We need a vacuum lifter for glass: it hangs on a crane hook, runs off its own battery, grips one pane, and lets the crew tilt and turn that pane by hand. The customers are glazing contractors who own their lifters and pay for every repair, so whatever wears or gets knocked has to come off and be replaced piece by piece. It's a mid-priced machine, about 300 a year.

It must carry 600 kg, flat or upright, and stay put at flat, at upright and at every quarter turn without anyone holding it. The smallest panes are 2.3 m by 1.1 m, and everything that grips has to stay inside that. Long panes run past 3 m, so support them well out from the middle. With a pane upright, nothing may stand more than 300 mm behind the glass, because of the scaffold. It goes on an ordinary one-tonne crane hook. Keep it under 90 kg, and let it pack down to 1.6 m long for the van. One charge should last an eight-hour day, outdoors in dust and light rain.

The thing I worry about is a dropped pane. If a hose, a seal or a pump fails, or the battery dies, the crew must hear it and have five minutes to set the pane down. One careless knock mustn't release it either. I'd like it to satisfy EN 13155 for building sites at the full 600 kg, with a holding factor of two still there after any single failure. If that can't be had within the weight, tell me what load it can be had at.

**Design reasoning**

**Six cups, and what one failure leaves**

The pane weighs 600 × 9.81 = 5.9 kN. With some 75 kg of lifter the hook sees 6.6 kN. Upright is the hard case for the cups, because they hold only by friction, which I take as 0.5. A 300 mm cup seals on 294 mm and pulls 4.4 kN at -65 kPa. Four cups would hold 4 × 4.4 × 0.5 / 5.9 = 1.5 times the pane upright, which is too little. Six hold 2.2 times upright and 4.5 times flat.

A single failure must not lose them all, so I split the cups into two circuits of three, each with its own pump, check valve, reservoir and release valve. Each circuit has two cups opposite each other about the centre, so the pane stays balanced on either. A factor of two on one circuit, upright, would need six cups per circuit. Six more at about 3.5 kg each break the 90 kg limit before any frame is added. I stay with six and report the shortfall.

Long panes want support far out, while the van wants 1.6 m. Fixed beams would make the lifter 2,030 mm long. So four short sockets leave the corners of a 400 mm square frame, each with a cup 360 mm out, and two opposite sockets take plug-in extensions with a cup at 865 mm.

If the other circuit fails under a flat pane, each outer cup carries half of it, 2.95 kN. At the socket's mouth that is 2.95 × 0.44 = 1.3 kN m, or about 250 MPa in the extension's 50 × 30 × 5 spigot: 1.4 against yield in S355. That sets the spigot's wall.

The frame is 60 × 40 × 3 tube, and it doubles as the vacuum store. Two baffles part it into halves of 54 × 34 × 680 mm, 1.2 litres each. Separate tanks would add mass and fittings; the price here is that every frame weld must be vacuum tight.

Each cup is an EPDM pad moulded on an aluminium plate, held by four M8 screws under a steel disc with two slotted ears. It hangs on a 12 mm cross pin with 10 mm of sprung float, so all six lips reach a pane that isn't quite flat. A worn pad is four screws and an elbow.

**Tilting and turning by hand**

Pumps, battery and controls could ride on the arm, but then vacuum would have to cross an endless rotary joint. I put everything on the frame. A yoke turns on the frame, the lifting arm tilts on the yoke, and no hose or wire crosses either joint. A powered tilt would add mass, current and repairs, so the joints are free and latched.

The outer cups sweep past the hook when a long pane turns. Heights here are from the free cup lips. With the float used up the ears reach 119 mm, so I set the eye's mid-plane at 177.5 mm, which leaves 58 mm for a hook that needs 45. The arm runs above the handrail with a finger's 25 mm between them, and a short leaning head brings the eye back down. An upright pane still hangs about 11° off plumb (177 mm in 879); with the eye at arm height it would be 14°.

Upright, the hook's line passes 97 mm from the tilt pin: 6.6 kN × 97 mm = 640 N m on the latch. The pawl's line passes 36 mm from that pin, so the pawl pulls 17.6 kN. It is hardened 42CrMo4, 44 mm wide, with its tooth faces square to the line through its shaft, so load doesn't push it open. I estimate 390 MPa in its throat, still to be tested. The arm is 50 × 50 × 6 tube; just beyond the cheeks it takes 6.6 kN × 177 mm = 1.2 kN m, about 90 MPa. The 25 mm tilt pin runs in two bronze bushes, and two screwed-in stop pins in grooves of the yoke end the travel at 0 and 90°. Pin and stops come out, so the bushes can be renewed.

For rotation, a sprung 24 mm pin drops into holes in the deck on a 100 mm radius. A pane gripped 50 mm off centre gives 295 N m, or 2.95 kN on the pin. There are eight holes: four square to the frame and four in line with the long row of cups.

**Little room under the hub**

The bearing sits between the deck and the glass. With the pads drawn down on their ribs (4 mm) and the float used up (10 mm), the glass stands at 14 mm. Two 50 × 72 × 15 taper roller bearings let the hub end at 18.5 mm. The 50 × 80 × 20 size would need 10 mm more depth and hit the pane.

An M24 dome nut at 300 N m clamps cones, spacer, seal ring and yoke with about 62 kN. The yoke lifts off its seat at 62 kN × 8.6 mm = 535 N m, and an upright pane gives 6.6 kN × 71 mm = 470. A fifth less preload, common when tightening by torque, holds only 427, so the torque must be raised or the stretch measured. The nut is then drilled and cross-pinned.

**Making it at 300 a year**

That volume pays for no castings. Tubes are sawn and mitred; deck, discs, ears and cheeks are laser-cut; boxes are folded from 1.5 and 2 mm sheet; pins and spindle are turned; the yoke is flame-cut from tempered plate and milled. The pads alone need a mould, which 1,800 a year can carry. Welding distorts, so the hub is bored, the index holes drilled and the cheeks reamed in line after it. Structural parts are powder coated.

I buy the pumps, slide valves, switches, fittings, instruments, battery and bearings. Each release valve has a sprung catch, and both valves must be moved to drop a pane. A vacuum switch runs each pump between -66 and -70 kPa. A sensor on the cup side sounds the alarm when either circuit is weaker than -65 kPa, and a 9 V cell sounds it if the supply fails. The cup hoses are 8 mm, coiled along the extensions, with a quick coupler at each socket. Looms run under the deck through welded guides.

Assembly starts with the welded, leak-tested frame and its bolted handrail, then bearings and spindle, vacuum parts and pump boxes, extensions and cups. The arm is pinned to the yoke and the yoke clamped on the spindle. The battery and control boxes go on last, because they would block the punch for the nut's pin.

**Against the brief**

- 600 kg flat and upright: the cups hold it 4.5 and 2.2 times. The 11° lean turns 1.2 kN of the pane's weight into a pull off the cups and leaves 5.8 kN along the glass, which makes it 2.1 times upright. The latch and the welds are to be tested, and each unit gets a proof load. Two times upright takes a friction of 2 × 5.8 / (26.4 - 2 × 1.2) = 0.48; it must be measured on wet glass, and both ratings cut if it is less.
- Factor of two after one failure: missed at 600 kg. One circuit holds 1.5 times the pane flat (4.4 / 2.95 kN at an outer cup) and barely its weight upright (with the lean, (13.2 - 1.2) × 0.5 = 6.0 kN against 5.8). With the long row upright, the odd cup of the inner circuit also turns the pane, which leaves about 5.6: it can slip, and 300 kg falls just short of two. Larger cups or lower ratings must settle that. Where the standard is demanded, the limit is 300 kg at best. That is the rating on every building site; the rating plate gives it beside the 600 kg for work elsewhere. A second hold without vacuum would have to catch the pane's edges, outside the 2.3 × 1.1 m. The standard's strength rules have still to be worked through.
- Inside 2.3 × 1.1 m: met, 2,030 × 970 mm over the cup rims. Long panes are held 865 mm out from the middle.
- 300 mm behind the glass: met, 250 mm square to it. The lean sets a 2.3 m pane's edges 450 mm apart in depth: has the scaffold room for that?
- One-tonne hook: met, 675 kg on it, with a 54 mm eye.
- Holds at flat, upright and each quarter turn: it locks at all of them, though an upright pane leans 11° and a flat one 1.5° (25.5 mm in 943); holding there at full load is to be tested. Only a hook in the plane of the glass would bring it plumb: can your crews set panes with that lean? Play at the index pin lets the end of a 2.3 m pane move about 8 mm.
- Under 90 kg: estimated at 75 to 81 kg without the damper, the interlock and the other changes named here, to be weighed with them.
- Packs to 1.6 m: met, about 1,410 mm with the extensions out.
- Eight hours: 12 Ah allows 1.5 A on average, so the two 4 A pumps may run about a sixth of the time. To be tested.
- Alarm, and five minutes after a failure: missed upright at 600 kg, where the pane can slip on one circuit; the rest is to be tested. The main switch silences the alarm as it stops the pumps, so it needs a guard.
- Release by one knock: met, two catches and two valves.
- Dust and light rain: to be tested. The covers of the two long boxes close metal on metal, over cases with a slot beside each tab. Butyl sealant beds the covers and the bezels of the snap-in meter, sensor and cell drawer, and fills the slots and corners; it is renewed whenever a box is opened. The battery box has to breathe, so its five vents take membrane plugs: a hood would face upward at some turn of the frame. On the pump boxes butyl fills the hoods' corners and the gap against the frame. The seam round each tray stays open, because the pumps' air leaves there; rain may still get in by it, to bare switch terminals, which need boots.
- Repair by the piece: met for cups, hoses, valves, tilt bushes and the handrail. Welded on, a bent rail would take the vacuum-tight frame to the workshop with it, so its four feet stand on studs under eight M6 nuts. The battery, behind nine screws and a strap, and the pinned rotation bearing are bench jobs.
- Mid-priced: not costed.

Some weak spots remain. Tilting a full pane takes people at its edges, 640 N m / 1.5 m = 430 N, with no damper, and friction holds the pawl until they carry that moment. At the 0.55 m of a 1.1 m side it would be 1.2 kN, so a balancing spring has to be worked out too. A damper at the tilt joint must slow the pane if they let go; its size and mass have to be worked out. All six cups must be on for every lift. Hoisting a flat pane with the arm latched down puts over 3 kN m on the latch, about five times its load, so the instructions must forbid it until an interlock keeps the pawl out of its arm-down notch while the frame lies flat. After a lost circuit at full load, I expect about 1 mm of set at an outer cup and local yielding at the frame's corner; both need inspecting, and the corner a gusset or thicker tube.

The model that follows has no damper, balancing spring, interlock, switch guard, terminal boots or stronger frame corners. All of them hold up its release, and so do the shortfall at 300 kg and the friction on wet glass, on which the ratings rest.

design.py (build123d, millimetres) builds the pieces and their assembly, and ends with product, the parts list, where each made piece names the folder of its shop programs. Its other words: bodies: what moves as one, the first standing still; joins: how the copies of a body hold; joints: a tree, each at 0 in the pose drawn; after: joints that move first; holds_by: the pair that keeps a setting, or hand, or load; stops: copies that meet at the end of a range; followers: pushed along until they touch; springs: their two ends; cables: drawn only; order: each copy with the way it comes from, and how far; show: about six seconds of the product at work; yearly: how many are made in a year; spec: the ratings, loads, sizes and flows of such a product; tools: tool points with their payload. Part 1 of 3:

FILE: design.py
"""Crane-hung vacuum glass lifter, 300 kg on building sites and 600 kg elsewhere: six cups on two circuits, tilted and turned by hand."""
from itertools import accumulate
from math import acos, cos, hypot, radians, sin, sqrt, tan

from build123d import *


FRAME_ANGLE = 60
ARM_ANGLE = 2.5

# ---- Pipe threads to ISO 228: major diameter, pitch, tap drill
G14 = (13.157, 1.337, 11.8)
G18 = (9.728, 0.907, 8.8)

# ---- Frame
FRAME_SIDE = 400
TUBE_W, TUBE_H, TUBE_R = 60, 40, 5
TUBE_WALL = 3
SOCKET_WALL, SOCKET_R = 5, 6  # sockets and spigots are seamless tube
TUBE_Z = 90
FRAME_TOP, FRAME_BOTTOM = TUBE_Z + TUBE_H / 2, TUBE_Z - TUBE_H / 2
FRAME_OUT, FRAME_MID = FRAME_SIDE / 2, (FRAME_SIDE - TUBE_W) / 2
BAFFLE_T = 4  # two baffles part the frame into two reservoirs
PORT_D, PORT_L, PORT_HOLE = 22, 12, 18
VALVE_PORT_X = 165
PUMP_PORT_Y = 18
SOCKET_ANGLE = 30
SOCKET_MOUTH = FRAME_OUT - TUBE_W / 2 / cos(radians(SOCKET_ANGLE))
SOCKET_OFFSET = SOCKET_MOUTH * cos(radians(SOCKET_ANGLE)) - FRAME_OUT * sin(radians(SOCKET_ANGLE))
SOCKET_ROOT = SOCKET_MOUTH * sin(radians(SOCKET_ANGLE)) + FRAME_OUT * cos(radians(SOCKET_ANGLE))
SOCKET_END, EXTENSION_END = 425, 917
INNER_CUP, OUTER_CUP, SOCKET_BOLT = 360, 865, 328
SPIGOT_W, SPIGOT_H, SPIGOT_START, SPIGOT_HOLE = 50, 30, 290, 12.8
SPIGOT_PLAY, SPIGOT_LEAD = 0.3, 1  # spigot and socket bore are left bare and greased; the outer cup has 1.1 of play each way
ROOT_T = 8  # carries 1,290 N m when one circuit holds the pane alone
ROOT_FILLET = 5  # the spigot ends this far inside the root plate, and a fillet all round its end face fills the step
SPIGOT_END = SOCKET_END + ROOT_T - ROOT_FILLET
DECK_SIDE, DECK_T = 310, 8  # lapped under the frame
DECK_Z = FRAME_BOTTOM - DECK_T
INDEX_R, INDEX_D, INDEX_HOLE = 100, 24, 24.5
IN_LINE = 90 + ARM_ANGLE - FRAME_ANGLE  # four more holes lock the long row of cups upright or level
INDEX_ANGLES = [start + quarter for start in (0, IN_LINE) for quarter in range(0, 360, 90)]
RAIL_R, RAIL_D, RAIL_WALL, RAIL_Z, RAIL_ARC, RAIL_CAP_T = 390, 25, 2, 162, 294, 2  # the arm passes a finger's 25 mm over the rail, ISO 13854
RAIL_START = 90 - RAIL_ARC / 2
POST_D = 20
RAIL_FOOT, FOOT_STUD_X, FOOT_STUD_L = (60, 30, 5), 22, 16  # the handrail unbolts; a spanner passes beside it to the nuts
LUG_Y, LUG_Z, LUG_R, LUG_T, BOX_LUG_R, BOX_LUG_T = 177, 125, 17, 8, 14, 6
TAB_T, TAB_W, COUPLER_Y, COUPLER_Z = 8, 26, 52, 112
GUIDE_W, GUIDE_H, GUIDE_T, GUIDE_X, GUIDE_Y, LOOM_Z = 42, 22, 4, 116, 110, 51

# ---- Cups
CUP_D = 300
SEAL_D = 294  # inner edge of the sealing lip
PLATE_D, PLATE_T, PLATE_Z = 260, 10, 16
ROOF_Z, RIB_Z, RIB_W, RIB_RADII = 11, 4, 6, (30, 80, 110)  # ribs carry the glass under vacuum
DISC_D, DISC_T = 160, 5
DISC_Z = PLATE_Z + PLATE_T
DISC_TOP = DISC_Z + DISC_T
CUP_SCREWS = [(x, y) for x in (-42, 42) for y in (-52, 52)]
CUP_PORT_Y = 58
EAR_T, EAR_GAP, EAR_FOOT, EAR_HEAD, EAR_TOP = 6, 62, 90, 56, 109
CUP_PIN_D, CUP_PIN_L, CUP_PIN_HOLE, CLIP_AT, CLIP_HOLE = 12, 96, 12.2, 77, 3.2
CUP_FLOAT, SLOT_W = 10, 12.8
BOSS_D, BOSS_H = 25, 8
CUP_SPRING = dict(wire=3.2, outer=34, active_coils=3.5, free_length=44, fitted_length=FRAME_BOTTOM - DISC_TOP)  # 52 to 155 N: the lifter's weight takes up half the float

# ---- Rotation bearing
BEARING_BORE, BEARING_D, BEARING_W = 50, 72, 15  # ISO 355 taper roller bearing 32910
HUB_D, HUB_SPIGOT = 98, 88
HUB_Z = 18.5  # stays off the glass with the pads drawn down on their ribs and the cups' float used up
CIRCLIP_Z, CIRCLIP_T, CIRCLIP_GROOVE_D, CIRCLIP_GROOVE_W = 41.5, 2.5, 75, 2.65  # DIN 472
LOWER_BEARING_Z, UPPER_BEARING_Z = CIRCLIP_Z - BEARING_W, CIRCLIP_Z + CIRCLIP_T
RING_Z, RING_D = UPPER_BEARING_Z + BEARING_W, 58
LIP_SEAL_W, DUST_COVER_T = 8, 3
SPINDLE_D, SPINDLE_HEAD_D, SPINDLE_HEAD_T, SPINDLE_THREAD, SPINDLE_TOP = 32, 59, 5, 24, 150
LOCK_WASHER_T = 3.4
NUT_FLATS, NUT_PIN_D, NUT_PIN_AT = 36, 5, 13

# ---- Yoke and index pin
YOKE_W, YOKE_Z, YOKE_TOP, YOKE_TAIL = 46, 72, 122, 125
TILT_Y, TILT_Z, TILT_RANGE, TILT_PIN_D = -44, 108, 90, 25
BUSH_D, BUSH_L, BUSH_FLANGE_D, BUSH_FLANGE_T = 30, 20, 38, 1.6
SECTOR_R, SET_SCREW, SET_SCREW_L = 54, 6, 12
STOP_R, STOP_ANGLE, STOP_D, STOP_L, GROOVE_W, GROOVE_DEPTH, GROOVE_R = 27, 190, 12, 24, 13, 8, 1
STOP_THREAD, STOP_RELIEF, STOP_BOSS_R = (14, 1.5, 12.5), (11.7, 3.15), 14  # M14 x 1.5 and its tap drill
STOP_FLANGE_D, STOP_FLANGE_T, STOP_FLATS, STOP_HEAD = 22, 2, 17, 8
INDEX_LIFT, INDEX_NOSE_L, INDEX_BORE_L, INDEX_COLLAR_D, INDEX_STEM_D = 10, 28, 44, 14, 10
INDEX_SPRING = dict(wire=1.6, outer=20, active_coils=4, free_length=36, fitted_length=YOKE_Z + INDEX_BORE_L - DECK_Z - INDEX_NOSE_L)
LEVER_PAD_T, LEVER_W, LEVER_H, LEVER_HEEL, HEEL_R, LEVER_PIN_D = 3, 20, 16, 22, 3, 4
PADDLE_X, PADDLE_D, PADDLE_T, LEVER_SWING = 58, 25, 6, 35
FORK_W, FORK_R, FORK_BACKS = 10.6, 3.5, (5.05, 11.75)  # the fork's stepped back meets the stem at each end of the swing
LEVER_Z = YOKE_TOP + LEVER_PAD_T + LEVER_H / 2
GATE_L, GATE_W, GATE_H, GATE_X, GATE_R = 30, 27, 14, 4, 4  # the bright block whose cheeks guide the lever
GATE_GAP, GATE_BACK, ANVIL_HOLE = LEVER_W + 0.4, 13, 9
PAD_SCREW_Y, PAD_TAP_L, PAD_DRILL_L = 18, 7, 10

# ---- Lifting arm and tilt latch
ARM_W, ARM_R, ARM_TOP, ARM_ROOT, ARM_END, ROOT_MITRE, ARM_CAP_T = 50, 7, 250, 128, 800, 40, 4
ARM_WALL = 6  # the mitred knee sets the wall
HEAD_LEAN = 10
KNEE_MITRE = (90 - HEAD_LEAN) / 2
ARM_Z, HEAD_Y = ARM_TOP - ARM_W / 2, ARM_END - ARM_W / 2 * tan(radians(KNEE_MITRE))
WINDOW_Y, WINDOW_L, WINDOW_W, WINDOW_R = 195, 48, 26, 3.5
EYE_Y, EYE_D, EYE_W, EYE_T, EYE_TAIL, EYE_CHAMFER = 852, 54, 88, 15, 98, 2
EYE_Z = 170  # extensions and cup ears pass 58 or more behind the eye's mid-plane, and a one-tonne hook takes 45
HEAD_L = (ARM_Z - EYE_Z - EYE_T) / cos(radians(HEAD_LEAN))
CHEEK_T, CHEEK_R, CHEEK_TOP = 15, 28, (143, 220)
CHEEK_OUT = ARM_W / 2 + CHEEK_T
LATCH_Y, LATCH_Z, LATCH_D, LATCH_BOSS_R = -165, 168, 20, 18
PAWL_ANGLE, PAWL_SWING, PAWL_W, PAWL_PIN_D = -42, 11.5, 44, 5
HOOK_AT, TOOTH_T, TOOTH_TIP, NOTCH_PLAY = 96, 12, 8, 0.4
HOOK_DROP = 24  # held open, the hook passes the frame's inner wall and its seams as the arm tilts
NOTCH_LAND = 3  # the far flank bears only this near the pawl's line, so that the load can't cam it out
SHAFT_SHOULDER = CHEEK_OUT + 1.5  # clears the cheeks with tube, plates and coat at their thickest
SQUARE, SQUARE_D, SHAFT_THREAD, SHAFT_END = 12, 16, 10, 63
CRANK_L, HANDLE_CRANK_L, CRANK_T = 30, 45, 8
HANDLE_D, HANDLE_L = 12, 65
ANCHOR_Z, LATCH_SPRING_X, ANCHOR_NECK, ANCHOR_THREAD = 224, 58, 5, 8
LATCH_WIRE = 1.4
HOOK_BEHIND = (ANCHOR_NECK + LATCH_WIRE) / 2
LATCH_SPRING = dict(wire=LATCH_WIRE, outer=10, active_coils=24, free_length=52, fitted_length=ANCHOR_Z - LATCH_Z + 2 * HOOK_BEHIND)

# ---- Boxes
SHEET, CASE_SHEET, BEND_R, CORNER_GAP = 1.5, 2, 2, 0.5
TAB_WIDE, TAB_LONG, TAB_HOLE, RELIEF = 22, 22, 13, 2
M4_CLEAR, M6_CLEAR, M8_CLEAR, CLINCH_HOLE = 4.5, 6.6, 9, 5.4
GLAND_HOLE, FUSE_HOLE = 16.3, 12.3  # M16 glands grip 5 to 10, and the sheathed looms are 8 to 9 across
HOOD_L, HOOD_W, HOOD_H, HOOD_TOP = 165, 105, 100, 160
FLANGE_L, FLANGE_W, HOOD_STUD_X, HOOD_STUD_Y = 130, 33, -17, 45
HOOD_SCREW_Y, HOOD_SCREW_Z, TRAY_TOP = 50, 140, 150
MOUNT_X, MOUNT_Y, MOUNT_H = 48, 39, 10
TRAY_GLAND = (80, -52)
BOX_L, COVER_SCREW_X, SIDE_SCREW_IN = 285, 122, 28
BATTERY_BOX = dict(wide=155, high=140, end_screw=110)
CONTROL_BOX = dict(wide=106, high=99, end_screw=80)
BATTERY_BOX_Z, CONTROL_BOX_Z = 35, 65
BATTERY_STUDS, CONTROL_STUDS = (-95, -16, 16, 95), (-100, 100)
VENT_D, VENT_R, VENTS = 12, 30, 5
RATING_PLATE = (82, 50, 0.8)
BATTERY, BATTERY_AT, STRAP_W, STRAP_FOOT, STRAP_PAD_T, STRAP_SQUEEZE = (151, 98, 95), (40, 78), 30, 20, 10, 3
STRAP_SCREW_Y, BATTERY_STOP = BATTERY[1] / 2 + 14, (70, 16, 10)
CHARGER, CHARGER_AT, CHARGER_SCREW_Y = (50, 70, 26), (-80, 85), 42
BATTERY_GLAND, FUSE_AT, JACK_AT = (-122, 20), (35, 105), (125, 60)
SWITCH_AT, ALARM_AT, METER_AT, GAUGE_AT, SENSOR_AT, LAMP_AT = (-98, 68), (-48, 73), (-35, 46), (30, 70), (96, 72), (44, 32)
PANEL_HOLES = ((SWITCH_AT, 22.3), (ALARM_AT, 22.3), (GAUGE_AT, 48.4), (LAMP_AT, 8.2))  # 22.3: IEC 60947-5-1
METER, SENSOR = (34, 16), (31, 31)
CONTROL_GLANDS = ((-100, 50), (100, 50), (124, 28))
DRAWER, DRAWER_DEPTH, DRAWER_AT = (56, 22), 43, (36, 56)  # takes an IEC 6LR61 cell
GROMMET_HOLE, FEED_Y = 13, 94
MANIFOLD, MANIFOLD_X, MANIFOLD_Y = (82, 25, 25), 45, 74  # the plug's hole ends clear of the last outlet
GALLERY_D, GALLERY_L, GALLERY_Z = 8, 70, MANIFOLD[2] / 2
OUTLETS, TAPPINGS, MANIFOLD_SCREWS = (-22, 0, 22), (6, 22), ((-11, 8), (11, -8))
INLET_SWIVEL = 35  # the feed hose bows to its elbow, which swings aside to take it
HOSE_D, HOSE_Z, COIL_R, COIL_LEAD = 8, 45, 31, 12
TIE_ANGLES, TIE_W, TIE_T = (16, 0, -16), 4.8, 1.2  # one hose is tied under the handrail
TIED_DROP = (RAIL_D + HOSE_D) / 2
BOARD, BOARD_Y, STANDOFF_H = (160, 50, 1.6), 34, 10
BOARD_HOLES = [(s * x, -s * 20) for x in (-75, 22, 75) for s in (-1, 1)]
MSTB, XH = 5.08, 2.5  # pitch of the keyed sockets for power and for signals
MSTB_PIN_H = 10
BOARD_SOCKETS = {"supply": (20, 17, MSTB), "pump A": (-48, -17, MSTB), "pump B": (54, -17, MSTB), "switch A": (-63, -17, XH), "switch B": (39, -17, XH),
                 "sensor": (-29, -17, XH), "lamp": (-12, -17, XH), "meter": (2, -17, XH), "alarm": (-12, 17, XH), "second pole": (-2, 17, XH), "cell": (8, 17, XH)}

CUT = Mode.SUBTRACT


# ======== Features that many pieces share
def polar(r, angle):
    return r * cos(radians(angle)), r * sin(radians(angle))


def outline(*corners):
    """A sketch through corners (x, y), or (x, y, r) where the corner is rounded."""
    with BuildSketch() as shape:
        with BuildLine():
            Polyline(*[c[:2] for c in corners], close=True)
        make_face()
        for x, y, r in (c for c in corners if len(c) == 3):
            fillet(shape.vertices().sort_by_distance((x, y, 0))[0], r)
    return shape.sketch


def spun(*profile, mode=Mode.ADD):
    """Revolves corners (diameter, z) about Z."""
    revolve(Plane.XZ * outline(*[(c[0] / 2, *c[1:]) for c in profile]), Axis.Z, mode=mode)


def rod(d, z0, z1, at=((0, 0),), on=Plane.XY, mode=Mode.ADD):
    with BuildSketch(on.offset(z0)) as circles:
        with Locations(*at):
            Circle(d / 2)
    extrude(circles.sketch, z1 - z0, mode=mode)


def bore(d, z0, z1, at=((0, 0),), on=Plane.XY):
    rod(d, z0, z1, at, on, CUT)


def block(length, width, z0, z1, at=((0, 0),), r=0, on=Plane.XY, mode=Mode.ADD):
    with BuildSketch(on.offset(z0)) as plan:
        with Locations(*at):
            RectangleRounded(length, width, r) if r else Rectangle(length, width)
    extrude(plan.sketch, z1 - z0, mode=mode)


def hexagon(flats, z0, z1, mode=Mode.ADD):
    with BuildSketch(Plane.XY.offset(z0)) as plan:
        RegularPolygon(flats / 2, 6, major_radius=False)
    extrude(plan.sketch, z1 - z0, mode=mode)


def plate(sketch, t, on=Plane.XY, mode=Mode.ADD):
    extrude(on * sketch, t, dir=on.z_dir, mode=mode)


def box_tube(w, h, wall, x0, x1, start=0, end=0, r=TUBE_R):
    """Hollow section along X, sawn with a mitre at each end."""
    with BuildSketch(Plane.YZ.offset(x0 - w)) as section:
        RectangleRounded(w, h, r)
        RectangleRounded(w - 2 * wall, h - 2 * wall, r - wall, mode=CUT)
    extrude(section.sketch, x1 - x0 + 2 * w)
    split(bisect_by=Plane((x0, 0, 0), z_dir=(*polar(1, -start), 0)), keep=Keep.TOP)
    split(bisect_by=Plane((x1, 0, 0), z_dir=(*polar(1, -end), 0)), keep=Keep.BOTTOM)


def circles_of(part, d):
    return part.edges().filter_by(GeomType.CIRCLE).filter_by(lambda e: abs(2 * e.radius - d) < 0.001)


def fold(sheet, at, way, width, t, up=True):
    """A square bend from the edge of a sheet. Gives the plane of the new leg, whose y runs away from the bend."""
    start, out, normal = sheet.from_local_coords(at), sheet.x_dir * way[0] + sheet.y_dir * way[1], sheet.z_dir
    side, reach = (1, t + BEND_R) if up else (-1, BEND_R)
    centre = start + normal * side * reach
    with BuildSketch(Plane(start + normal * t / 2, out.cross(normal), out)) as edge:
        Rectangle(width, t)
    revolve(edge.sketch, Axis(centre, out.cross(normal) * side), 90)
    return Plane(centre + out * reach, out.cross(normal), out * -side)


def leg(on, width, length, t, x=0):
    block(width, length, 0, t, [(x, length / 2)], on=on)


def screw_tab(wall, edge, way, t):
    """A relieved tab for a clinch nut, folded in flush with the edge of a wall."""
    tab = Plane(wall.from_local_coords(edge), wall.x_dir * way[1] - wall.y_dir * way[0], wall.z_dir)
    bend = t + BEND_R
    block(TAB_WIDE + RELIEF, 2 * bend, 0, t, on=tab, mode=CUT)
    with BuildSketch(tab) as reliefs:
        with GridLocations(TAB_WIDE + RELIEF, 0, 2, 1):
            SlotOverall(2 * (bend + t), RELIEF, rotation=90)
    extrude(reliefs.sketch, t, mode=CUT)
    lip = fold(tab, (0, -bend), (0, 1), TAB_WIDE, t)
    leg(lip, TAB_WIDE, TAB_LONG - bend, t)
    bore(CLINCH_HOLE, 0, t, [(0, TAB_HOLE - bend)], lip)


# ======== Frame
def make_cross_tube():
    with BuildPart() as tube:
        box_tube(TUBE_W, TUBE_H, TUBE_WALL, -FRAME_MID, FRAME_MID, -45, 45)
        bore(PORT_HOLE, -TUBE_W, 0, [(-PUMP_PORT_Y, 0), (PUMP_PORT_Y, 0)], Plane.XZ)
    return tube.part


def make_side_tube():
    with BuildPart() as tube:
        box_tube(TUBE_W, TUBE_H, TUBE_WALL, BAFFLE_T / 2, FRAME_MID, 0, 45)
        bore(PORT_HOLE, -TUBE_W, 0, [(VALVE_PORT_X, 0)], Plane.XZ)
    return tube.part


def make_baffle():
    with BuildPart() as baffle:
        block(TUBE_W, TUBE_H, 0, BAFFLE_T, r=TUBE_R)
    return baffle.part


PORT_PROFILE = [(PORT_HOLE - 1.2, PORT_L + TUBE_WALL), (PORT_HOLE - 0.2, PORT_L + TUBE_WALL - 0.5), (PORT_HOLE - 0.2, PORT_L), (PORT_D, PORT_L), (PORT_D, 0)]


def make_port_boss():
    with BuildPart() as boss:
        spun((0, PORT_PROFILE[0][1]), *PORT_PROFILE, (0, 0))
        bore(G14[0], 0, PORT_L + TUBE_WALL)
    return boss.part


def make_socket():
    """Its origin lies on the cup pin."""
    with BuildPart() as socket:
        box_tube(TUBE_W, TUBE_H, SOCKET_WALL, SOCKET_ROOT - INNER_CUP, SOCKET_END - INNER_CUP, SOCKET_ANGLE, r=SOCKET_R)
        bore(CUP_PIN_HOLE, -TUBE_W, TUBE_W, on=Plane.XZ)
        bore(CUP_PIN_HOLE, -TUBE_H, TUBE_H, [(SOCKET_BOLT - INNER_CUP, 0)])
    return socket.part


def make_deck():
    with BuildPart() as deck:
        block(DECK_SIDE, DECK_SIDE, 0, DECK_T, r=10)
        bore(HUB_SPIGOT + 0.3, 0, DECK_T)
        bore(INDEX_HOLE, 0, DECK_T, [polar(INDEX_R, a) for a in INDEX_ANGLES])
    return deck.part


HUB_H = FRAME_BOTTOM - HUB_Z
HUB_PROFILE = [(HUB_SPIGOT - 1, HUB_H), (HUB_SPIGOT, HUB_H - 0.5), (HUB_SPIGOT, HUB_H - DECK_T), (HUB_D, HUB_H - DECK_T), (HUB_D, 0.5), (HUB_D - 1, 0)]
HUB_GROOVE = UPPER_BEARING_Z - CIRCLIP_GROOVE_W - HUB_Z


def make_hub():
    with BuildPart() as hub:
        spun((0, HUB_H), *HUB_PROFILE, (0, 0))
        bore(BEARING_D - 0.02, 0, HUB_H)  # M7 seat
        chamfer(circles_of(hub, BEARING_D - 0.02), 0.8)
        bore(CIRCLIP_GROOVE_D, HUB_GROOVE, HUB_GROOVE + CIRCLIP_GROOVE_W)
    return hub.part


def make_handrail():
    with BuildPart() as rail:
        with BuildSketch(Plane.XZ):
            with Locations((RAIL_R, 0)):
                Circle(RAIL_D / 2)
                Circle(RAIL_D / 2 - RAIL_WALL, mode=CUT)
        revolve(axis=Axis.Z, revolution_arc=RAIL_ARC)
    return rail.part


def make_rail_post():
    """Lies along X; the handrail crosses its origin."""
    with BuildPart() as post:
        length = RAIL_Z - FRAME_TOP - RAIL_FOOT[2]
        rod(POST_D, 0, length, on=Plane.YZ)
        bore(POST_D - 2 * RAIL_WALL, 0, length, on=Plane.YZ)
        bore(RAIL_D, -POST_D, POST_D)
    return post.part


def make_rail_foot():
    with BuildPart() as foot:
        block(*RAIL_FOOT[:2], 0, RAIL_FOOT[2], r=8)
        bore(M6_CLEAR, 0, RAIL_FOOT[2], [(-FOOT_STUD_X, 0), (FOOT_STUD_X, 0)])
    return foot.part


def make_rail_cap():
    with BuildPart() as cap:
        rod(RAIL_D, 0, RAIL_CAP_T)
        bore(3, 0, RAIL_CAP_T)  # vent for welding
    return cap.part


def lug(r, foot, t):
    with BuildSketch() as side:
        Circle(r)
        Rectangle(2 * r, 2 * r, align=(Align.CENTER, Align.MAX), mode=CUT)
        Rectangle(2 * r, foot, align=(Align.CENTER, Align.MAX))
        Circle(M8_CLEAR / 2, mode=CUT)
    extrude(side.sketch, t)


def make_frame_lug():
    with BuildPart() as piece:
        lug(LUG_R, LUG_Z - FRAME_TOP, LUG_T)
    return piece.part


def make_box_lug():
    with BuildPart() as piece:
        lug(BOX_LUG_R, FRAME_OUT - LUG_Y, BOX_LUG_T)
    return piece.part


def make_coupler_tab():
    back, foot = TUBE_W / 2 - COUPLER_Y, TUBE_Z - 8 - COUPLER_Z
    with BuildPart() as tab:
        plate(outline((back, foot), (TAB_W / 2, -TAB_W / 2, 8), (TAB_W / 2, TAB_W / 2, 12), (back, TAB_W / 2, 12)), TAB_T)
        bore(G14[0], 0, TAB_T)
    return tab.part


def make_cable_guide():
    top = DECK_Z - LOOM_Z
    with BuildPart() as guide:
        plate(outline((-GUIDE_W / 2, top), (-GUIDE_W / 2, top - GUIDE_H, 8), (GUIDE_W / 2, top - GUIDE_H, 8), (GUIDE_W / 2, top)), GUIDE_T)
        with BuildSketch():
            SlotOverall(GUIDE_W - 12, GUIDE_H - 10)
        extrude(amount=GUIDE_T, mode=CUT)
    return guide.part


# ======== Extensions
def make_extension():
    """Its origin lies on the cup pin."""
    with BuildPart() as tube:
        box_tube(TUBE_W, TUBE_H, TUBE_WALL, SOCKET_END + ROOT_T - OUTER_CUP, EXTENSION_END - OUTER_CUP)
        bore(CUP_PIN_HOLE, -TUBE_W, TUBE_W, on=Plane.XZ)
    return tube.part


def make_spigot():
    """Its four faces are skimmed to slide in the socket."""
    nose, tail = SPIGOT_START - INNER_CUP, SPIGOT_END - INNER_CUP
    with BuildPart() as skimmed:
        block(SPIGOT_W - SPIGOT_PLAY, SPIGOT_H - SPIGOT_PLAY, nose, tail, on=Plane.YZ)
        chamfer(skimmed.edges().group_by(Axis.X)[0], SPIGOT_LEAD)
    with BuildPart() as spigot:
        box_tube(SPIGOT_W, SPIGOT_H, SOCKET_WALL, nose, tail, r=SOCKET_R)
        add(skimmed.part, mode=Mode.INTERSECT)
        bore(SPIGOT_HOLE, -TUBE_W, TUBE_W, on=Plane.XZ)
        bore(SPIGOT_HOLE, -TUBE_H, TUBE_H, [(SOCKET_BOLT - INNER_CUP, 0)])
    return spigot.part


def make_root_plate():
    with BuildPart() as root:
        block(TUBE_W, TUBE_H, 0, ROOT_T, r=TUBE_R)
        block(SPIGOT_W + 0.2, SPIGOT_H + 0.2, 0, ROOT_T, r=SOCKET_R, mode=CUT)
    return root.part


# ======== Cups
def make_pad():
    """Rubber with a sealing lip and support ribs, moulded onto the pad plate."""
    with BuildPart() as pad:
        spun((0, ROOF_Z), (PLATE_D - 8, ROOF_Z, 8), (SEAL_D, 0), (CUP_D, 0), (CUP_D, 2), (PLATE_D + 18, 13, 10), (PLATE_D + 14, DISC_Z, 5),
             (PLATE_D, DISC_Z), (PLATE_D, PLATE_Z), (0, PLATE_Z))
        with BuildSketch(Plane.XY.offset(RIB_Z)):
            for r in reversed(RIB_RADII):
                Circle(r + RIB_W / 2)
                Circle(r - RIB_W / 2, mode=CUT)
            for angle in (0, 60, 120):
                Rectangle(PLATE_D, RIB_W, rotation=angle, mode=CUT)
        extrude(amount=ROOF_Z - RIB_Z)
        bore(G14[0], ROOF_Z, PLATE_Z, [(0, CUP_PORT_Y)])
        bore(8, PLATE_Z - 2, PLATE_Z, CUP_SCREWS)
    return pad.part


def make_pad_plate():
    with BuildPart() as backing:
        rod(PLATE_D, 0, PLATE_T)
        bore(8, 0, PLATE_T, CUP_SCREWS)
        bore(G14[0], 0, PLATE_T, [(0, CUP_PORT_Y)])
    return backing.part


def make_cup_disc():
    with BuildPart() as disc:
        rod(DISC_D, 0, DISC_T)
        bore(M8_CLEAR, 0, DISC_T, CUP_SCREWS)
        bore(24, 0, DISC_T, [(0, CUP_PORT_Y)])
    return disc.part


def make_cup_ear():
    """Its origin lies on the cup pin, which hangs in the top of the slot."""
    foot, top = DISC_TOP - TUBE_Z, EAR_TOP - TUBE_Z
    with BuildPart() as ear:
        plate(outline((-EAR_FOOT / 2, foot), (EAR_FOOT / 2, foot), (EAR_HEAD / 2, top, 12), (-EAR_HEAD / 2, top, 12)), EAR_T)
        with BuildSketch():
            with Locations((0, -CUP_FLOAT / 2)):
                SlotOverall(CUP_FLOAT + CUP_PIN_D, SLOT_W, rotation=90)
        extrude(amount=EAR_T, mode=CUT)
    return ear.part


def make_spring_boss():
    with BuildPart() as boss:
        rod(BOSS_D, 0, BOSS_H)
        bore(BOSS_D - 2 * RAIL_WALL, 0, BOSS_H)
    return boss.part


CUP_PIN_PROFILE = [(CUP_PIN_D - 4, CUP_PIN_L), (CUP_PIN_D, CUP_PIN_L - 5), (CUP_PIN_D, 0), (17, 0), (17, -4)]


def make_cup_pin():
    with BuildPart() as pin:
        spun((0, CUP_PIN_L), *CUP_PIN_PROFILE, (0, CUP_PIN_PROFILE[-1][1]))
        bore(CLIP_HOLE, -CUP_PIN_D, CUP_PIN_D, [(0, CLIP_AT)], Plane.YZ)
    return pin.part


def coil_spring(wire, outer, fitted_length, **_):
    with BuildPart() as spring:
        rod(outer, 0, fitted_length)
        bore(outer - 2 * wire, 0, fitted_length)
    return spring.part


def make_cup_spring():
    return coil_spring(**CUP_SPRING)


# ======== Rotation joint
SEAT_L, YOKE_FACE, SPINDLE_L = RING_Z - 1 - LOWER_BEARING_Z, YOKE_TOP - LOWER_BEARING_Z, SPINDLE_TOP - LOWER_BEARING_Z
NUT_Z = YOKE_TOP + LOCK_WASHER_T
NUT_PIN_Z = NUT_Z + NUT_PIN_AT - LOWER_BEARING_Z
SEAT_D, SHANK_D = BEARING_BORE + 0.01, SPINDLE_D - 0.04  # k5 seat; slip fit in the yoke
SPINDLE_PROFILE = [(SPINDLE_THREAD - 4, SPINDLE_L), (SPINDLE_THREAD, SPINDLE_L - 2), (SPINDLE_THREAD, YOKE_FACE - 4), (SHANK_D - 2, YOKE_FACE - 4),
                   (SHANK_D, YOKE_FACE - 5), (SHANK_D, SEAT_L, 2), (SEAT_D - 2, SEAT_L), (SEAT_D, SEAT_L - 1), (SEAT_D, 0),
                   (SPINDLE_HEAD_D, 0), (SPINDLE_HEAD_D, -SPINDLE_HEAD_T)]


def make_spindle():
    with BuildPart() as spindle:
        spun((0, SPINDLE_L), *SPINDLE_PROFILE, (0, -SPINDLE_HEAD_T))
        bore(6, -SPINDLE_HEAD_T, 0, [(-15, 0), (15, 0)])  # a pin spanner holds it while the nut is tightened
        bore(NUT_PIN_D, -SPINDLE_D, SPINDLE_D, [(0, NUT_PIN_Z)], Plane.XZ)
    return spindle.part


def make_cone_spacer():
    """Ground to the thickness that sets the bearings' play."""
    with BuildPart() as spacer:
        rod(RING_D, 0, CIRCLIP_T)
        bore(BEARING_BORE + 0.3, 0, CIRCLIP_T)
    return spacer.part


RING_H = YOKE_Z - RING_Z
RING_PROFILE = [(YOKE_W - 2, RING_H), (YOKE_W - 2, RING_H - 5.5), (RING_D, RING_H - 5.5), (RING_D, 1), (RING_D - 1, 0)]
RING_BORE = [(SPINDLE_D + 1.2, RING_H), (SPINDLE_D + 0.2, RING_H - 0.5), (SPINDLE_D + 0.2, 1), (SPINDLE_D + 2.2, 0)]


def make_seal_ring():
    with BuildPart() as ring:
        spun(*RING_PROFILE, *reversed(RING_BORE))
    return ring.part


DUST_COVER_PROFILE = [(BEARING_D - 1, DUST_COVER_T), (BEARING_D + 0.07, DUST_COVER_T - 0.5), (BEARING_D + 0.07, 0)]
DUST_COVER_BORE = YOKE_W - 1


def make_dust_cover():
    with BuildPart() as cover:
        spun((DUST_COVER_BORE, DUST_COVER_T), *DUST_COVER_PROFILE, (DUST_COVER_BORE, 0))
    return cover.part


def side(y, z):
    """Yoke, cheeks and latch are drawn from the side, about the tilt pin."""
    return y - TILT_Y, z - TILT_Z


LATCH_AT = side(LATCH_Y, LATCH_Z)
STOP_AT = polar(STOP_R, STOP_ANGLE)
ANCHOR_AT = side(LATCH_Y + CRANK_L, ANCHOR_Z)
PAWL_SHUT = Pos(*LATCH_AT) * Rot(0, 0, PAWL_ANGLE)
PAD_SCREWS = [(0, -PAD_SCREW_Y), (0, PAD_SCREW_Y)]


def yoke_outline():
    (tail, bottom), (_, top) = side(YOKE_TAIL, YOKE_Z), side(0, YOKE_TOP)
    near, far = HOOK_AT - NOTCH_PLAY, HOOK_AT + TOOTH_T + NOTCH_PLAY
    notch = outline((near, -25), (far + 2, -25), (far, -NOTCH_LAND), (far, TOOTH_TIP, 5.4), (near, TOOTH_TIP, 5.4))
    back = outline((-SECTOR_R, bottom), (tail, bottom, 2), (tail, top, 2), (17, top, 6), (1, 42), (-6, 42), (-20, SECTOR_R), (-SECTOR_R - 1, SECTOR_R))
    with BuildSketch() as shape:
        Circle(SECTOR_R)
        Rectangle(tail, 2 * SECTOR_R, align=(Align.MIN, Align.CENTER))
        add(back, mode=Mode.INTERSECT)
        for tilt in (0, TILT_RANGE):
            add(Rot(0, 0, -tilt) * PAWL_SHUT * notch, mode=CUT)
        fillet(shape.vertices().filter_by(lambda v: abs(hypot(v.X, v.Y) - SECTOR_R) < 0.01), 0.6)
    return shape.sketch


def stop_groove():
    short = (GROOVE_W - STOP_D) / 2 / radians(STOP_R)
    with BuildSketch() as groove:
        with BuildLine() as path:
            CenterArc((0, 0), STOP_R, STOP_ANGLE - TILT_RANGE + short, TILT_RANGE - 2 * short)
        SlotArc(path.edge(), GROOVE_W)
    return groove.sketch


def make_yoke():
    under = Plane((*side(0, YOKE_Z), 0), (1, 0, 0), (0, 1, 0))
    shape, groove = yoke_outline(), stop_groove()
    with BuildPart() as yoke:
        plate(shape, YOKE_W, Plane.XY.offset(-YOKE_W / 2))
        for z in (-YOKE_W / 2, YOKE_W / 2 - GROOVE_DEPTH):
            plate(groove, GROOVE_DEPTH, Plane.XY.offset(z), CUT)
        fillet(yoke.edges().filter_by(lambda e: abs(abs(e.center().Z) + GROOVE_DEPTH - YOKE_W / 2) < 0.001), GROOVE_R)
        bore(BUSH_D, -YOKE_W, YOKE_W)
        bore(SPINDLE_D, 0, YOKE_TOP - YOKE_Z, on=under)
        bore(INDEX_D, 0, INDEX_BORE_L, [(INDEX_R, 0)], under)
        bore(INDEX_STEM_D + 0.3, 0, YOKE_TOP - YOKE_Z, [(INDEX_R, 0)], under)
        for d, deep in ((4, PAD_TAP_L), (3.3, PAD_DRILL_L)):
            bore(d, -deep, 0, [(INDEX_R + y, 0) for _, y in PAD_SCREWS], under.offset(YOKE_TOP - YOKE_Z))
        mouths = [circles_of(yoke, d).sort_by(Axis.Y)[0] for d in (SPINDLE_D, INDEX_D)]
        chamfer([*circles_of(yoke, BUSH_D), *mouths], 0.8)
    return yoke.part


BUSH_SEAT, BUSH_BORE = BUSH_D + 0.05, TILT_PIN_D + 0.07  # pressing in closes the bore by 0.044, which leaves the pin 0.056 of play; the gap between the bushes is packed with grease
BUSH_PROFILE = [(BUSH_D - 1, BUSH_L), (BUSH_SEAT, BUSH_L - 1), (BUSH_SEAT, 0), (BUSH_FLANGE_D, 0), (BUSH_FLANGE_D, -BUSH_FLANGE_T)]


def make_tilt_bush():
    with BuildPart() as bush:
        spun((0, BUSH_L), *BUSH_PROFILE, (0, -BUSH_FLANGE_T))
        bore(BUSH_BORE, -BUSH_FLANGE_T, BUSH_L)
        chamfer(circles_of(bush, BUSH_BORE), 0.5)
    return bush.part


INDEX_PIVOT, INDEX_COLLAR = LEVER_Z - DECK_Z, YOKE_Z + INDEX_BORE_L - INDEX_LIFT - DECK_Z
INDEX_PIN_L, INDEX_NOSE_D = INDEX_PIVOT + 6, INDEX_D - 0.1
INDEX_PIN_PROFILE = [(INDEX_STEM_D - 2, INDEX_PIN_L), (INDEX_STEM_D, INDEX_PIN_L - 1), (INDEX_STEM_D, INDEX_COLLAR), (INDEX_COLLAR_D, INDEX_COLLAR),
                     (INDEX_COLLAR_D, INDEX_NOSE_L, 1), (INDEX_NOSE_D - 1, INDEX_NOSE_L), (INDEX_NOSE_D, INDEX_NOSE_L - 0.5), (INDEX_NOSE_D, 1), (INDEX_NOSE_D - 2, 0)]


def make_index_pin():
    with BuildPart() as pin:
        spun((0, INDEX_PIN_L), *INDEX_PIN_PROFILE, (0, 0))
        bore(LEVER_PIN_D + 0.2, -INDEX_D, INDEX_D, [(0, INDEX_PIVOT)], Plane.XZ)
    return pin.part


def make_index_spring():
    return coil_spring(**INDEX_SPRING)


def lever_outline():
    hub, neck, fork = LEVER_W / 2, 6, FORK_W / 2
    half = [(-PADDLE_X, neck), (-LEVER_HEEL - 8, neck, 6), (-LEVER_HEEL - 1, hub, 2), (7, hub, 2), (7, fork), (-FORK_BACKS[0], fork, FORK_R)]
    body = outline(*[(c[0], -c[1], *c[2:]) for c in half], *reversed(half))
    with BuildSketch() as plan:
        add(body)
        with Locations((-PADDLE_X, 0)):
            Circle(PADDLE_D / 2)
        fillet(plan.vertices().filter_by(lambda v: abs(abs(v.Y) - neck) < 0.01 and v.X < PADDLE_D / 2 - PADDLE_X), 8)
    return plan.sketch


def make_index_lever():
    """Pressing the paddle rocks it on its heel, and its fork draws the index pin."""
    plan = lever_outline()
    relief = outline((-90, -LEVER_H), (0, -LEVER_H), (0, -LEVER_H / 2), (-LEVER_HEEL, -LEVER_H / 2, HEEL_R), (-LEVER_HEEL, LEVER_H / 2 - PADDLE_T), (-90, LEVER_H / 2 - PADDLE_T))
    with BuildPart() as lever:
        plate(plan, LEVER_H, Plane.XY.offset(-LEVER_H / 2))
        plate(relief, 2 * PADDLE_D, Plane.XZ.offset(-PADDLE_D), CUT)
        block(2 * FORK_BACKS[1], FORK_W, -LEVER_H / 2, LEVER_H / 2 - PADDLE_T, r=FORK_R, mode=CUT)
        bore(LEVER_PIN_D, -LEVER_W, LEVER_W, on=Plane.XZ)
    return lever.part


def make_lever_pad():
    """The lever rocks on its floor, between two cheeks that keep it square to the yoke."""
    top = LEVER_PAD_T + GATE_H
    with BuildPart() as pad:
        rod(YOKE_W, 0, LEVER_PAD_T)
        block(GATE_L, GATE_W, LEVER_PAD_T, top, [(GATE_X, 0)], GATE_R)
        block(2 * GATE_L, GATE_GAP, LEVER_PAD_T, top, [(GATE_BACK - GATE_L, 0)], FORK_R, mode=CUT)
        bore(INDEX_STEM_D + 0.4, 0, LEVER_PAD_T)
        bore(M4_CLEAR, 0, LEVER_PAD_T, PAD_SCREWS)
        bore(ANVIL_HOLE, -GATE_W, GATE_W, [(0, LEVER_Z - YOKE_TOP)], Plane.XZ)  # the punch for the lever's pin comes through one cheek, and its anvil through the other
    return pad.part


# ======== Lifting arm and tilt latch
def make_arm_tube():
    """Runs along X from its root; Y is up."""
    with BuildPart() as tube:
        box_tube(ARM_W, ARM_W, ARM_WALL, 0, HEAD_Y - ARM_ROOT, ROOT_MITRE, KNEE_MITRE, ARM_R)
        block(WINDOW_L, WINDOW_W, -ARM_W, 0, [(WINDOW_Y - ARM_ROOT, 0)], WINDOW_R, Plane.XZ, CUT)
    return tube.part


def make_arm_head():
    with BuildPart() as head:
        box_tube(ARM_W, ARM_W, ARM_WALL, 0, HEAD_L, -HEAD_LEAN, KNEE_MITRE, ARM_R)
    return head.part


def make_arm_cap():
    with BuildPart() as cap:
        block(ARM_W / cos(radians(ROOT_MITRE)) - 4, ARM_W - 0.4, 0, ARM_CAP_T, [(-2, 0)], r=ARM_R)
    return cap.part


def make_eye_plate():
    with BuildPart() as eye:
        with BuildSketch():
            Circle(EYE_W / 2)
            Rectangle(EYE_W, EYE_TAIL, align=(Align.CENTER, Align.MIN))
            fillet(vertices().group_by(Axis.Y)[-1], 3)
            Circle(EYE_D / 2, mode=CUT)
        extrude(amount=EYE_T)
        chamfer(circles_of(eye, EYE_D), EYE_CHAMFER)
    return eye.part


CHEEK_BORES = (((0, 0), TILT_PIN_D), (LATCH_AT, LATCH_D))


def make_cheek():
    under = ARM_TOP - ARM_W
    web = outline(polar(CHEEK_R, 40), (*side(-CHEEK_TOP[0], ARM_TOP), 5), (*side(-CHEEK_TOP[1], ARM_TOP), 2), (*side(-CHEEK_TOP[1], under), 5),
                  (*side(LATCH_Y - 32, under), 8), tuple(Vector(LATCH_AT) + Vector(polar(LATCH_BOSS_R, 200)))[:2], STOP_AT)
    links = tangent_link(CHEEK_R, STOP_AT, STOP_BOSS_R), Pos(*STOP_AT) * tangent_link(STOP_BOSS_R, Vector(LATCH_AT) - Vector(STOP_AT), LATCH_BOSS_R)
    with BuildPart() as cheek:
        for shape in (web, *links):
            plate(shape, CHEEK_T)
        for at, d in (*CHEEK_BORES, (STOP_AT, STOP_THREAD[0]), (ANCHOR_AT, ANCHOR_THREAD)):
            bore(d, 0, CHEEK_T, [at])
        bore(SET_SCREW, 0, CHEEK_R, [(0, CHEEK_T / 2)], Plane.YZ)
    return cheek.part


def tangent_link(r0, to, r1):
    """Two circles, about the origin and about a point, and the straight sides that touch both."""
    far = Vector(to)
    turn = acos((r0 - r1) / far.length) / radians(1)
    way = far.normalized()
    left, right = way.rotate(Axis.Z, turn), way.rotate(Axis.Z, -turn)
    with BuildSketch() as link:
        with BuildLine():
            ThreePointArc(left * r0, -way * r0, right * r0)
            Line(right * r0, far + right * r1)
            ThreePointArc(far + right * r1, far + way * r1, far + left * r1)
            Line(far + left * r1, left * r0)
        make_face()
    return link.sketch


TILT_PIN_L = 2 * CHEEK_OUT - 0.2  # faced to suit its welded arm: the washers clamp the cheeks, and spring them in by only 0.2 of the 0.8 beside the bushes
TILT_PIN_FIT, TILT_SCREW, TILT_TAP_L, TILT_DRILL, TILT_DRILL_L = TILT_PIN_D - 0.03, 10, 21, 8.5, 25


def make_tilt_pin():
    with BuildPart() as pin:
        rod(TILT_PIN_FIT, 0, TILT_PIN_L / 2)
        chamfer(pin.edges().sort_by(Axis.Z)[-1], 1)
        bore(TILT_SCREW, TILT_PIN_L / 2 - TILT_TAP_L, TILT_PIN_L)
        floor = TILT_PIN_L / 2 - TILT_DRILL_L
        spun((0, floor - TILT_DRILL / 2 / tan(radians(59))), (TILT_DRILL, floor), (TILT_DRILL, TILT_PIN_L), (0, TILT_PIN_L), mode=CUT)
        mirror(about=Plane.XY)
    return pin.part


STOP_PROFILE = [(STOP_D - 1, STOP_L), (STOP_D, STOP_L - 0.5), (STOP_D, CHEEK_T), (STOP_THREAD[0], CHEEK_T - 1), (STOP_THREAD[0], 0), (STOP_FLANGE_D, 0), (STOP_FLANGE_D, -STOP_FLANGE_T)]


def make_stop_pin():
    """Screws into a cheek up to its flange; its plain end runs in the yoke's groove."""
    with BuildPart() as pin:
        spun((0, STOP_L), *STOP_PROFILE, (0, -STOP_FLANGE_T))
        spun((STOP_RELIEF[0], 0), (STOP_FLANGE_D, 0), (STOP_FLANGE_D, STOP_RELIEF[1]), STOP_RELIEF, mode=CUT)
        hexagon(STOP_FLATS, -STOP_HEAD, -STOP_FLANGE_T)
    return pin.part


SQUARE_END, JOURNAL_D = SHAFT_SHOULDER + CRANK_T - 2.5, LATCH_D - 0.08
LATCH_SHAFT_PROFILE = [(SHAFT_THREAD - 2, SHAFT_END), (SHAFT_THREAD, SHAFT_END - 1), (SHAFT_THREAD, SQUARE_END), (SQUARE_D, SQUARE_END), (SQUARE_D, SHAFT_SHOULDER),
                       (JOURNAL_D - 1, SHAFT_SHOULDER), (JOURNAL_D, SHAFT_SHOULDER - 0.5), (JOURNAL_D, 0)]


def make_latch_shaft():
    with BuildPart() as shaft:
        spun((0, SHAFT_END), *LATCH_SHAFT_PROFILE, (0, 0))
        with BuildSketch(Plane.XY.offset(SHAFT_SHOULDER)):
            Circle(LATCH_D)
            Rectangle(SQUARE, SQUARE, mode=CUT)
        extrude(amount=CRANK_T, mode=CUT)
        mirror(about=Plane.XY)
        bore(PAWL_PIN_D, -LATCH_D, LATCH_D, on=Plane.XZ.rotated((0, 0, PAWL_ANGLE)))
    return shaft.part


def pawl_outline():
    """X runs from the shaft to the tooth, whose faces are square to it. The tail meets the arm when the tooth is clear."""
    tail_r, hub, back = 8, LATCH_BOSS_R - 1, HOOK_AT + TOOTH_T
    tail = Vector(-22, ARM_TOP - ARM_W - tail_r - LATCH_Z).rotate(Axis.Z, PAWL_SWING - PAWL_ANGLE)
    hook = outline((0, -hub), (10, -hub, 20), (65, -9, 15), (88, -HOOK_DROP, 15), (99, -HOOK_DROP, 8), (back, -13, 8), (back, TOOTH_TIP, 5.8), (HOOK_AT, TOOTH_TIP, 5.8),
                   (HOOK_AT, -18, 5.5), (68, 11, 15), (10, hub, 20), (0, hub))
    heel = tangent_link(hub, tail, tail_r)
    with BuildSketch() as shape:
        add(hook)
        add(heel)
    return shape.sketch


def make_pawl():
    shape = pawl_outline()
    with BuildPart() as pawl:
        plate(shape, PAWL_W, Plane.XY.offset(-PAWL_W / 2))
        bore(LATCH_D, -PAWL_W, PAWL_W)
        chamfer(circles_of(pawl, LATCH_D), 0.5)
        bore(PAWL_PIN_D, -LATCH_D, LATCH_D, on=Plane.XZ)
    return pawl.part


def latch_crank(length, hole):
    shape = tangent_link(14, (length, 0), round(hole / 2) + 7)
    with BuildPart() as crank:
        plate(shape, CRANK_T)
        block(SQUARE + 0.2, SQUARE + 0.2, 0, CRANK_T, r=1, mode=CUT)
        bore(hole, 0, CRANK_T, [(length, 0)])
    return crank.part


def make_handle_crank():
    return latch_crank(HANDLE_CRANK_L, HANDLE_D + 0.2)


def make_spring_crank():
    return latch_crank(CRANK_L, ANCHOR_THREAD)


HANDLE_PROFILE = [(HANDLE_D, CRANK_T - 1), (HANDLE_D, 1 - HANDLE_L), (HANDLE_D - 2, -HANDLE_L)]


def make_latch_handle():
    with BuildPart() as handle:
        spun((0, HANDLE_PROFILE[0][1]), *HANDLE_PROFILE, (0, -HANDLE_L))
    return handle.part


def make_latch_spring():
    outer, length = LATCH_SPRING["outer"], LATCH_SPRING["fitted_length"]
    r = (outer - LATCH_WIRE) / 2
    with BuildPart() as spring:
        rod(outer, 2 * r - LATCH_WIRE, length / 2)
        bore(outer - 2 * LATCH_WIRE, 0, length)
        with BuildSketch(Plane.XY.offset(r)):
            with Locations((r, 0)):
                Circle(LATCH_WIRE / 2)
        revolve(axis=Axis((0, 0, r), (0, 1, 0)), revolution_arc=245)
        split(bisect_by=Plane.XY)
        mirror(about=Plane.XY.offset(length / 2))
    return spring.part


# ======== Boxes. Their origins lie on the frame's side, level with their floors.
HOOD_Z = HOOD_TOP - HOOD_H
HOOD_SCREWS = [(y, HOOD_SCREW_Z - HOOD_Z) for y in (-HOOD_SCREW_Y, HOOD_SCREW_Y)]
HOOD_STUDS = [(HOOD_STUD_X, y) for y in (-HOOD_STUD_Y, HOOD_STUD_Y)]
PUMP_MOUNTS = [(MOUNT_X, y) for y in (-MOUNT_Y, MOUNT_Y)]


def make_pump_hood():
    bend, top = SHEET + BEND_R, Plane.XY.offset(HOOD_H - SHEET)
    drop, lip = HOOD_TOP - FRAME_TOP - 2 * bend, FLANGE_W - BEND_R
    with BuildPart() as hood:
        block(HOOD_W - 2 * bend, HOOD_L - 2 * bend, 0, SHEET, [(HOOD_W / 2, 0)], on=top)
        for s in (-1, 1):
            leg(fold(top, (HOOD_W / 2, s * (HOOD_L / 2 - bend)), (0, s), HOOD_W - 2 * bend, SHEET, False), HOOD_W, HOOD_H - bend, SHEET)
        between = HOOD_L - 2 * (SHEET + CORNER_GAP)
        leg(fold(top, (HOOD_W - bend, 0), (1, 0), HOOD_L - 2 * bend, SHEET, False), between, HOOD_H - bend, SHEET)
        back = fold(top, (bend, 0), (-1, 0), HOOD_L - 2 * bend, SHEET, False)
        leg(back, between, HOOD_H - bend, SHEET)
        block(FLANGE_L + 2 * RELIEF, HOOD_H, 0, SHEET, [(0, drop - SHEET + HOOD_H / 2)], on=back, mode=CUT)  # leaves two legs, which bear on the frame's side
        leg(back, FLANGE_L, drop, SHEET)
        flange = fold(back, (0, drop), (0, 1), FLANGE_L, SHEET)
        plate(outline((-FLANGE_L / 2, 0), (FLANGE_L / 2, 0), (FLANGE_L / 2, lip, 16), (-FLANGE_L / 2, lip, 16)), SHEET, flange)
        bore(M6_CLEAR, 0, HOOD_H, HOOD_STUDS)
        bore(M4_CLEAR, 0, HOOD_H, PUMP_MOUNTS)
        bore(M4_CLEAR, 0, HOOD_W, HOOD_SCREWS, Plane.YZ)
    return hood.part


def make_pump_tray():
    bend, length, wide, high = SHEET + BEND_R, HOOD_L - 2 * SHEET - 1, HOOD_W - 2 * SHEET, TRAY_TOP - HOOD_Z
    with BuildPart() as tray:
        block(wide - 2 * bend, length, 0, SHEET, [(HOOD_W / 2, 0)])
        for s in (-1, 1):
            leg(fold(Plane.XY, (HOOD_W / 2 + s * (wide / 2 - bend), 0), (s, 0), length, SHEET), length, high - bend, SHEET)
        block(2 * PUMP_PORT_Y + 30, 2 * (TRAY_TOP - TUBE_Z + 15), 0, 2 * SHEET, [(0, high)], 10, Plane.YZ, CUT)  # passes the frame's ports
        bore(CLINCH_HOLE, 0, HOOD_W, HOOD_SCREWS, Plane.YZ)
        bore(GLAND_HOLE, 0, SHEET, [TRAY_GLAND])
    return tray.part


def cover_screws(wide, high, end_screw):
    """Screws of a box's cover: (x, y) on top and (x, z) in front."""
    top = [(x, TAB_HOLE) for x in (-COVER_SCREW_X, 0, COVER_SCREW_X)] + [(s * (BOX_L / 2 - TAB_HOLE), end_screw) for s in (-1, 1)]
    return top, [(s * (BOX_L / 2 - TAB_HOLE), z) for s in (-1, 1) for z in (SIDE_SCREW_IN + 22, high - SIDE_SCREW_IN + 6)]

def case(wide, high, end_screw):
    """Floor, back and ends of a box, with tabs for its cover."""
    t, bend, deep = CASE_SHEET, CASE_SHEET + BEND_R, wide - SHEET
    tall, (top, front) = high - SHEET - bend, cover_screws(wide, high, end_screw)
    block(BOX_L - 2 * bend, deep - bend, 0, t, [(0, (deep + bend) / 2)])
    back = fold(Plane.XY, (0, bend), (0, -1), BOX_L - 2 * bend, t)
    leg(back, BOX_L - 2 * (t + CORNER_GAP), tall, t)
    for x, _ in top[:3]:
        screw_tab(back, (x, tall), (0, 1), t)
    for s in (-1, 1):
        middle = (deep + bend) / 2
        end = fold(Plane.XY, (s * (BOX_L / 2 - bend), middle), (s, 0), deep - bend, t)
        rear, fore = s * middle, s * (middle - deep)
        plate(outline((rear, 0), (fore, 0), (fore, tall, BEND_R + 0.5), (rear, tall)), t, end)
        screw_tab(end, (s * (middle - end_screw), tall), (0, 1), t)
        for _, z in front[:2]:
            screw_tab(end, (fore, z - bend), (-s, 0), t)


def cover(wide, high, end_screw):
    """Top and front of a box."""
    bend, lid = SHEET + BEND_R, Plane.XY.offset(high - SHEET)
    top, front = cover_screws(wide, high, end_screw)
    leg(lid, BOX_L, wide - bend, SHEET)
    leg(fold(lid, (0, wide - bend), (0, 1), BOX_L, SHEET, False), BOX_L, high - bend, SHEET)
    bore(M4_CLEAR, 0, SHEET, top, lid)
    bore(M4_CLEAR, -wide, 0, front, Plane.XZ)


STRAP_SCREWS = [(BATTERY_AT[0], BATTERY_AT[1] + s * STRAP_SCREW_Y) for s in (-1, 1)]
CHARGER_SCREWS = [(CHARGER_AT[0], CHARGER_AT[1] + s * CHARGER_SCREW_Y) for s in (-1, 1)]


def make_battery_case():
    with BuildPart() as box:
        case(**BATTERY_BOX)
        with BuildSketch(Plane.YZ):
            with Locations((BATTERY_BOX["wide"] / 2, BATTERY_BOX["high"] / 2)):
                with PolarLocations(VENT_R, VENTS, 90):
                    Circle(VENT_D / 2)
        extrude(amount=BOX_L, mode=CUT)
        bore(M6_CLEAR, -CASE_SHEET, 0, [(x, TUBE_Z - BATTERY_BOX_Z) for x in BATTERY_STUDS], Plane.XZ)
        bore(GLAND_HOLE, -CASE_SHEET, 0, [BATTERY_GLAND], Plane.XZ)
        bore(FUSE_HOLE, -BOX_L, 0, [FUSE_AT], Plane.YZ)
        bore(8.2, -BOX_L, 0, [JACK_AT], Plane.YZ)
        bore(CLINCH_HOLE, 0, CASE_SHEET, STRAP_SCREWS + CHARGER_SCREWS)
    return box.part


def make_battery_cover():
    with BuildPart() as lid:
        cover(**BATTERY_BOX)
    return lid.part


def make_battery_strap():
    t, half, high = CASE_SHEET, BATTERY[1] / 2 + 0.7 - BEND_R, BATTERY[2] + STRAP_PAD_T - STRAP_SQUEEZE
    top = Plane.XY.offset(high)
    with BuildPart() as strap:
        block(STRAP_W, 2 * half, 0, t, on=top)
        for s in (-1, 1):
            flank, drop = fold(top, (0, s * half), (0, s), STRAP_W, t, False), high - 2 * BEND_R - t
            leg(flank, STRAP_W, drop, t)
            leg(fold(flank, (0, drop), (0, 1), STRAP_W, t), STRAP_W, STRAP_FOOT - t - BEND_R, t)
            bore(M4_CLEAR, 0, t, [(0, s * STRAP_SCREW_Y)])
    return strap.part


def make_battery_stop():
    with BuildPart() as stop:
        block(*BATTERY_STOP[:2], 0, BATTERY_STOP[2], r=2)
    return stop.part


def make_strap_pad():
    with BuildPart() as pad:
        block(STRAP_W, BATTERY[1] - 8, 0, STRAP_PAD_T, r=2)
    return pad.part


def make_rating_plate():
    """Reads: 300 kg on building sites, 600 kg elsewhere."""
    with BuildPart() as label:
        block(*RATING_PLATE[:2], 0, RATING_PLATE[2], r=6)
    return label.part


STANDOFFS = [(x, BOARD_Y + y) for x, y in BOARD_HOLES]
OUTLET_HOLES = [(s * MANIFOLD_X + x, MANIFOLD_Y) for s in (-1, 1) for x in OUTLETS]
MANIFOLD_FIXINGS = [(s * MANIFOLD_X + x, MANIFOLD_Y + y) for s in (-1, 1) for x, y in MANIFOLD_SCREWS]


def make_control_case():
    with BuildPart() as box:
        case(**CONTROL_BOX)
        bore(M6_CLEAR, -CASE_SHEET, 0, [(x, TUBE_Z - CONTROL_BOX_Z) for x in CONTROL_STUDS], Plane.XZ)
        bore(GROMMET_HOLE, -BOX_L, BOX_L, [(FEED_Y, TUBE_Z - CONTROL_BOX_Z)], Plane.YZ)
        block(DRAWER[0] + 0.3, DRAWER[1] + 0.3, 0, BOX_L, [DRAWER_AT], 0.5, Plane.YZ, CUT)
        for d, places in ((GLAND_HOLE, CONTROL_GLANDS), (4.2, STANDOFFS), (17, OUTLET_HOLES), (M4_CLEAR, MANIFOLD_FIXINGS)):
            bore(d, 0, CASE_SHEET, places)
    return box.part


def make_control_panel():
    with BuildPart() as panel:
        cover(**CONTROL_BOX)
        for at, d in PANEL_HOLES:
            bore(d, 0, CONTROL_BOX["high"], [at])
        for at, (length, width) in ((METER_AT, METER), (SENSOR_AT, SENSOR)):
            block(length + 0.3, width + 0.3, 0, CONTROL_BOX["high"], [at], 0.5, mode=CUT)
    return panel.part


# Holes of the manifold: thread, its depth, drill, its depth
PLUG_HOLE, ELBOW_HOLE, TAPPING_HOLE, FIXING_HOLE = (G14[0], 10, G14[2], 13), (G18[0], 9, G18[2], GALLERY_Z), (5, 6, 4.2, GALLERY_Z), (4, 10, 3.3, 13)


def make_manifold():
    """Three outlets below; the inlet and two tappings above. A plug closes the gallery."""
    length, width, high = MANIFOLD
    end, top = Plane((length / 2, 0, GALLERY_Z), z_dir=(-1, 0, 0)), Plane((0, 0, high), (1, 0, 0), (0, 0, -1))
    with BuildPart() as manifold:
        block(length, width, 0, high)
        bore(GALLERY_D, 0, GALLERY_L, on=end)
        for (thread, deep, drill, drilled), places, face in ((PLUG_HOLE, [(0, 0)], end), (ELBOW_HOLE, [(x, 0) for x in OUTLETS], Plane.XY), (ELBOW_HOLE, [(OUTLETS[0], 0)], top),
                                                             (TAPPING_HOLE, [(x, 0) for x in TAPPINGS], top), (FIXING_HOLE, MANIFOLD_SCREWS, Plane.XY)):
            bore(thread, 0, deep, places, face)
            bore(drill, 0, drilled, places, face)
    return manifold.part


def make_relay_board():
    with BuildPart() as board:
        block(*BOARD[:2], 0, BOARD[2])
        bore(3.2, 0, BOARD[2], BOARD_HOLES)
    return board.part


# ======== Standard parts
def make_cap_screw(d, length, head, key):
    with BuildPart() as screw:
        spun((0, -length), (d - 1.2, -length), (d, 0.6 - length), (d, 0), (head, 0), (head, 0.9 * d), (head - 0.18 * d, d), (0, d))
        hexagon(key, 0.45 * d, d, CUT)
    return screw.part


def make_shoulder_screw():
    """A cross pin in shear: its lock nut is only run up until it touches."""
    with BuildPart() as screw:
        spun((0, -56), (8.6, -56), (10, -55.3), (10, -TUBE_H), (11.97, -TUBE_H), (11.97, 0), (18, 0), (18, 8), (16, 9), (0, 9))
        hexagon(6, 4, 9, CUT)
    return screw.part
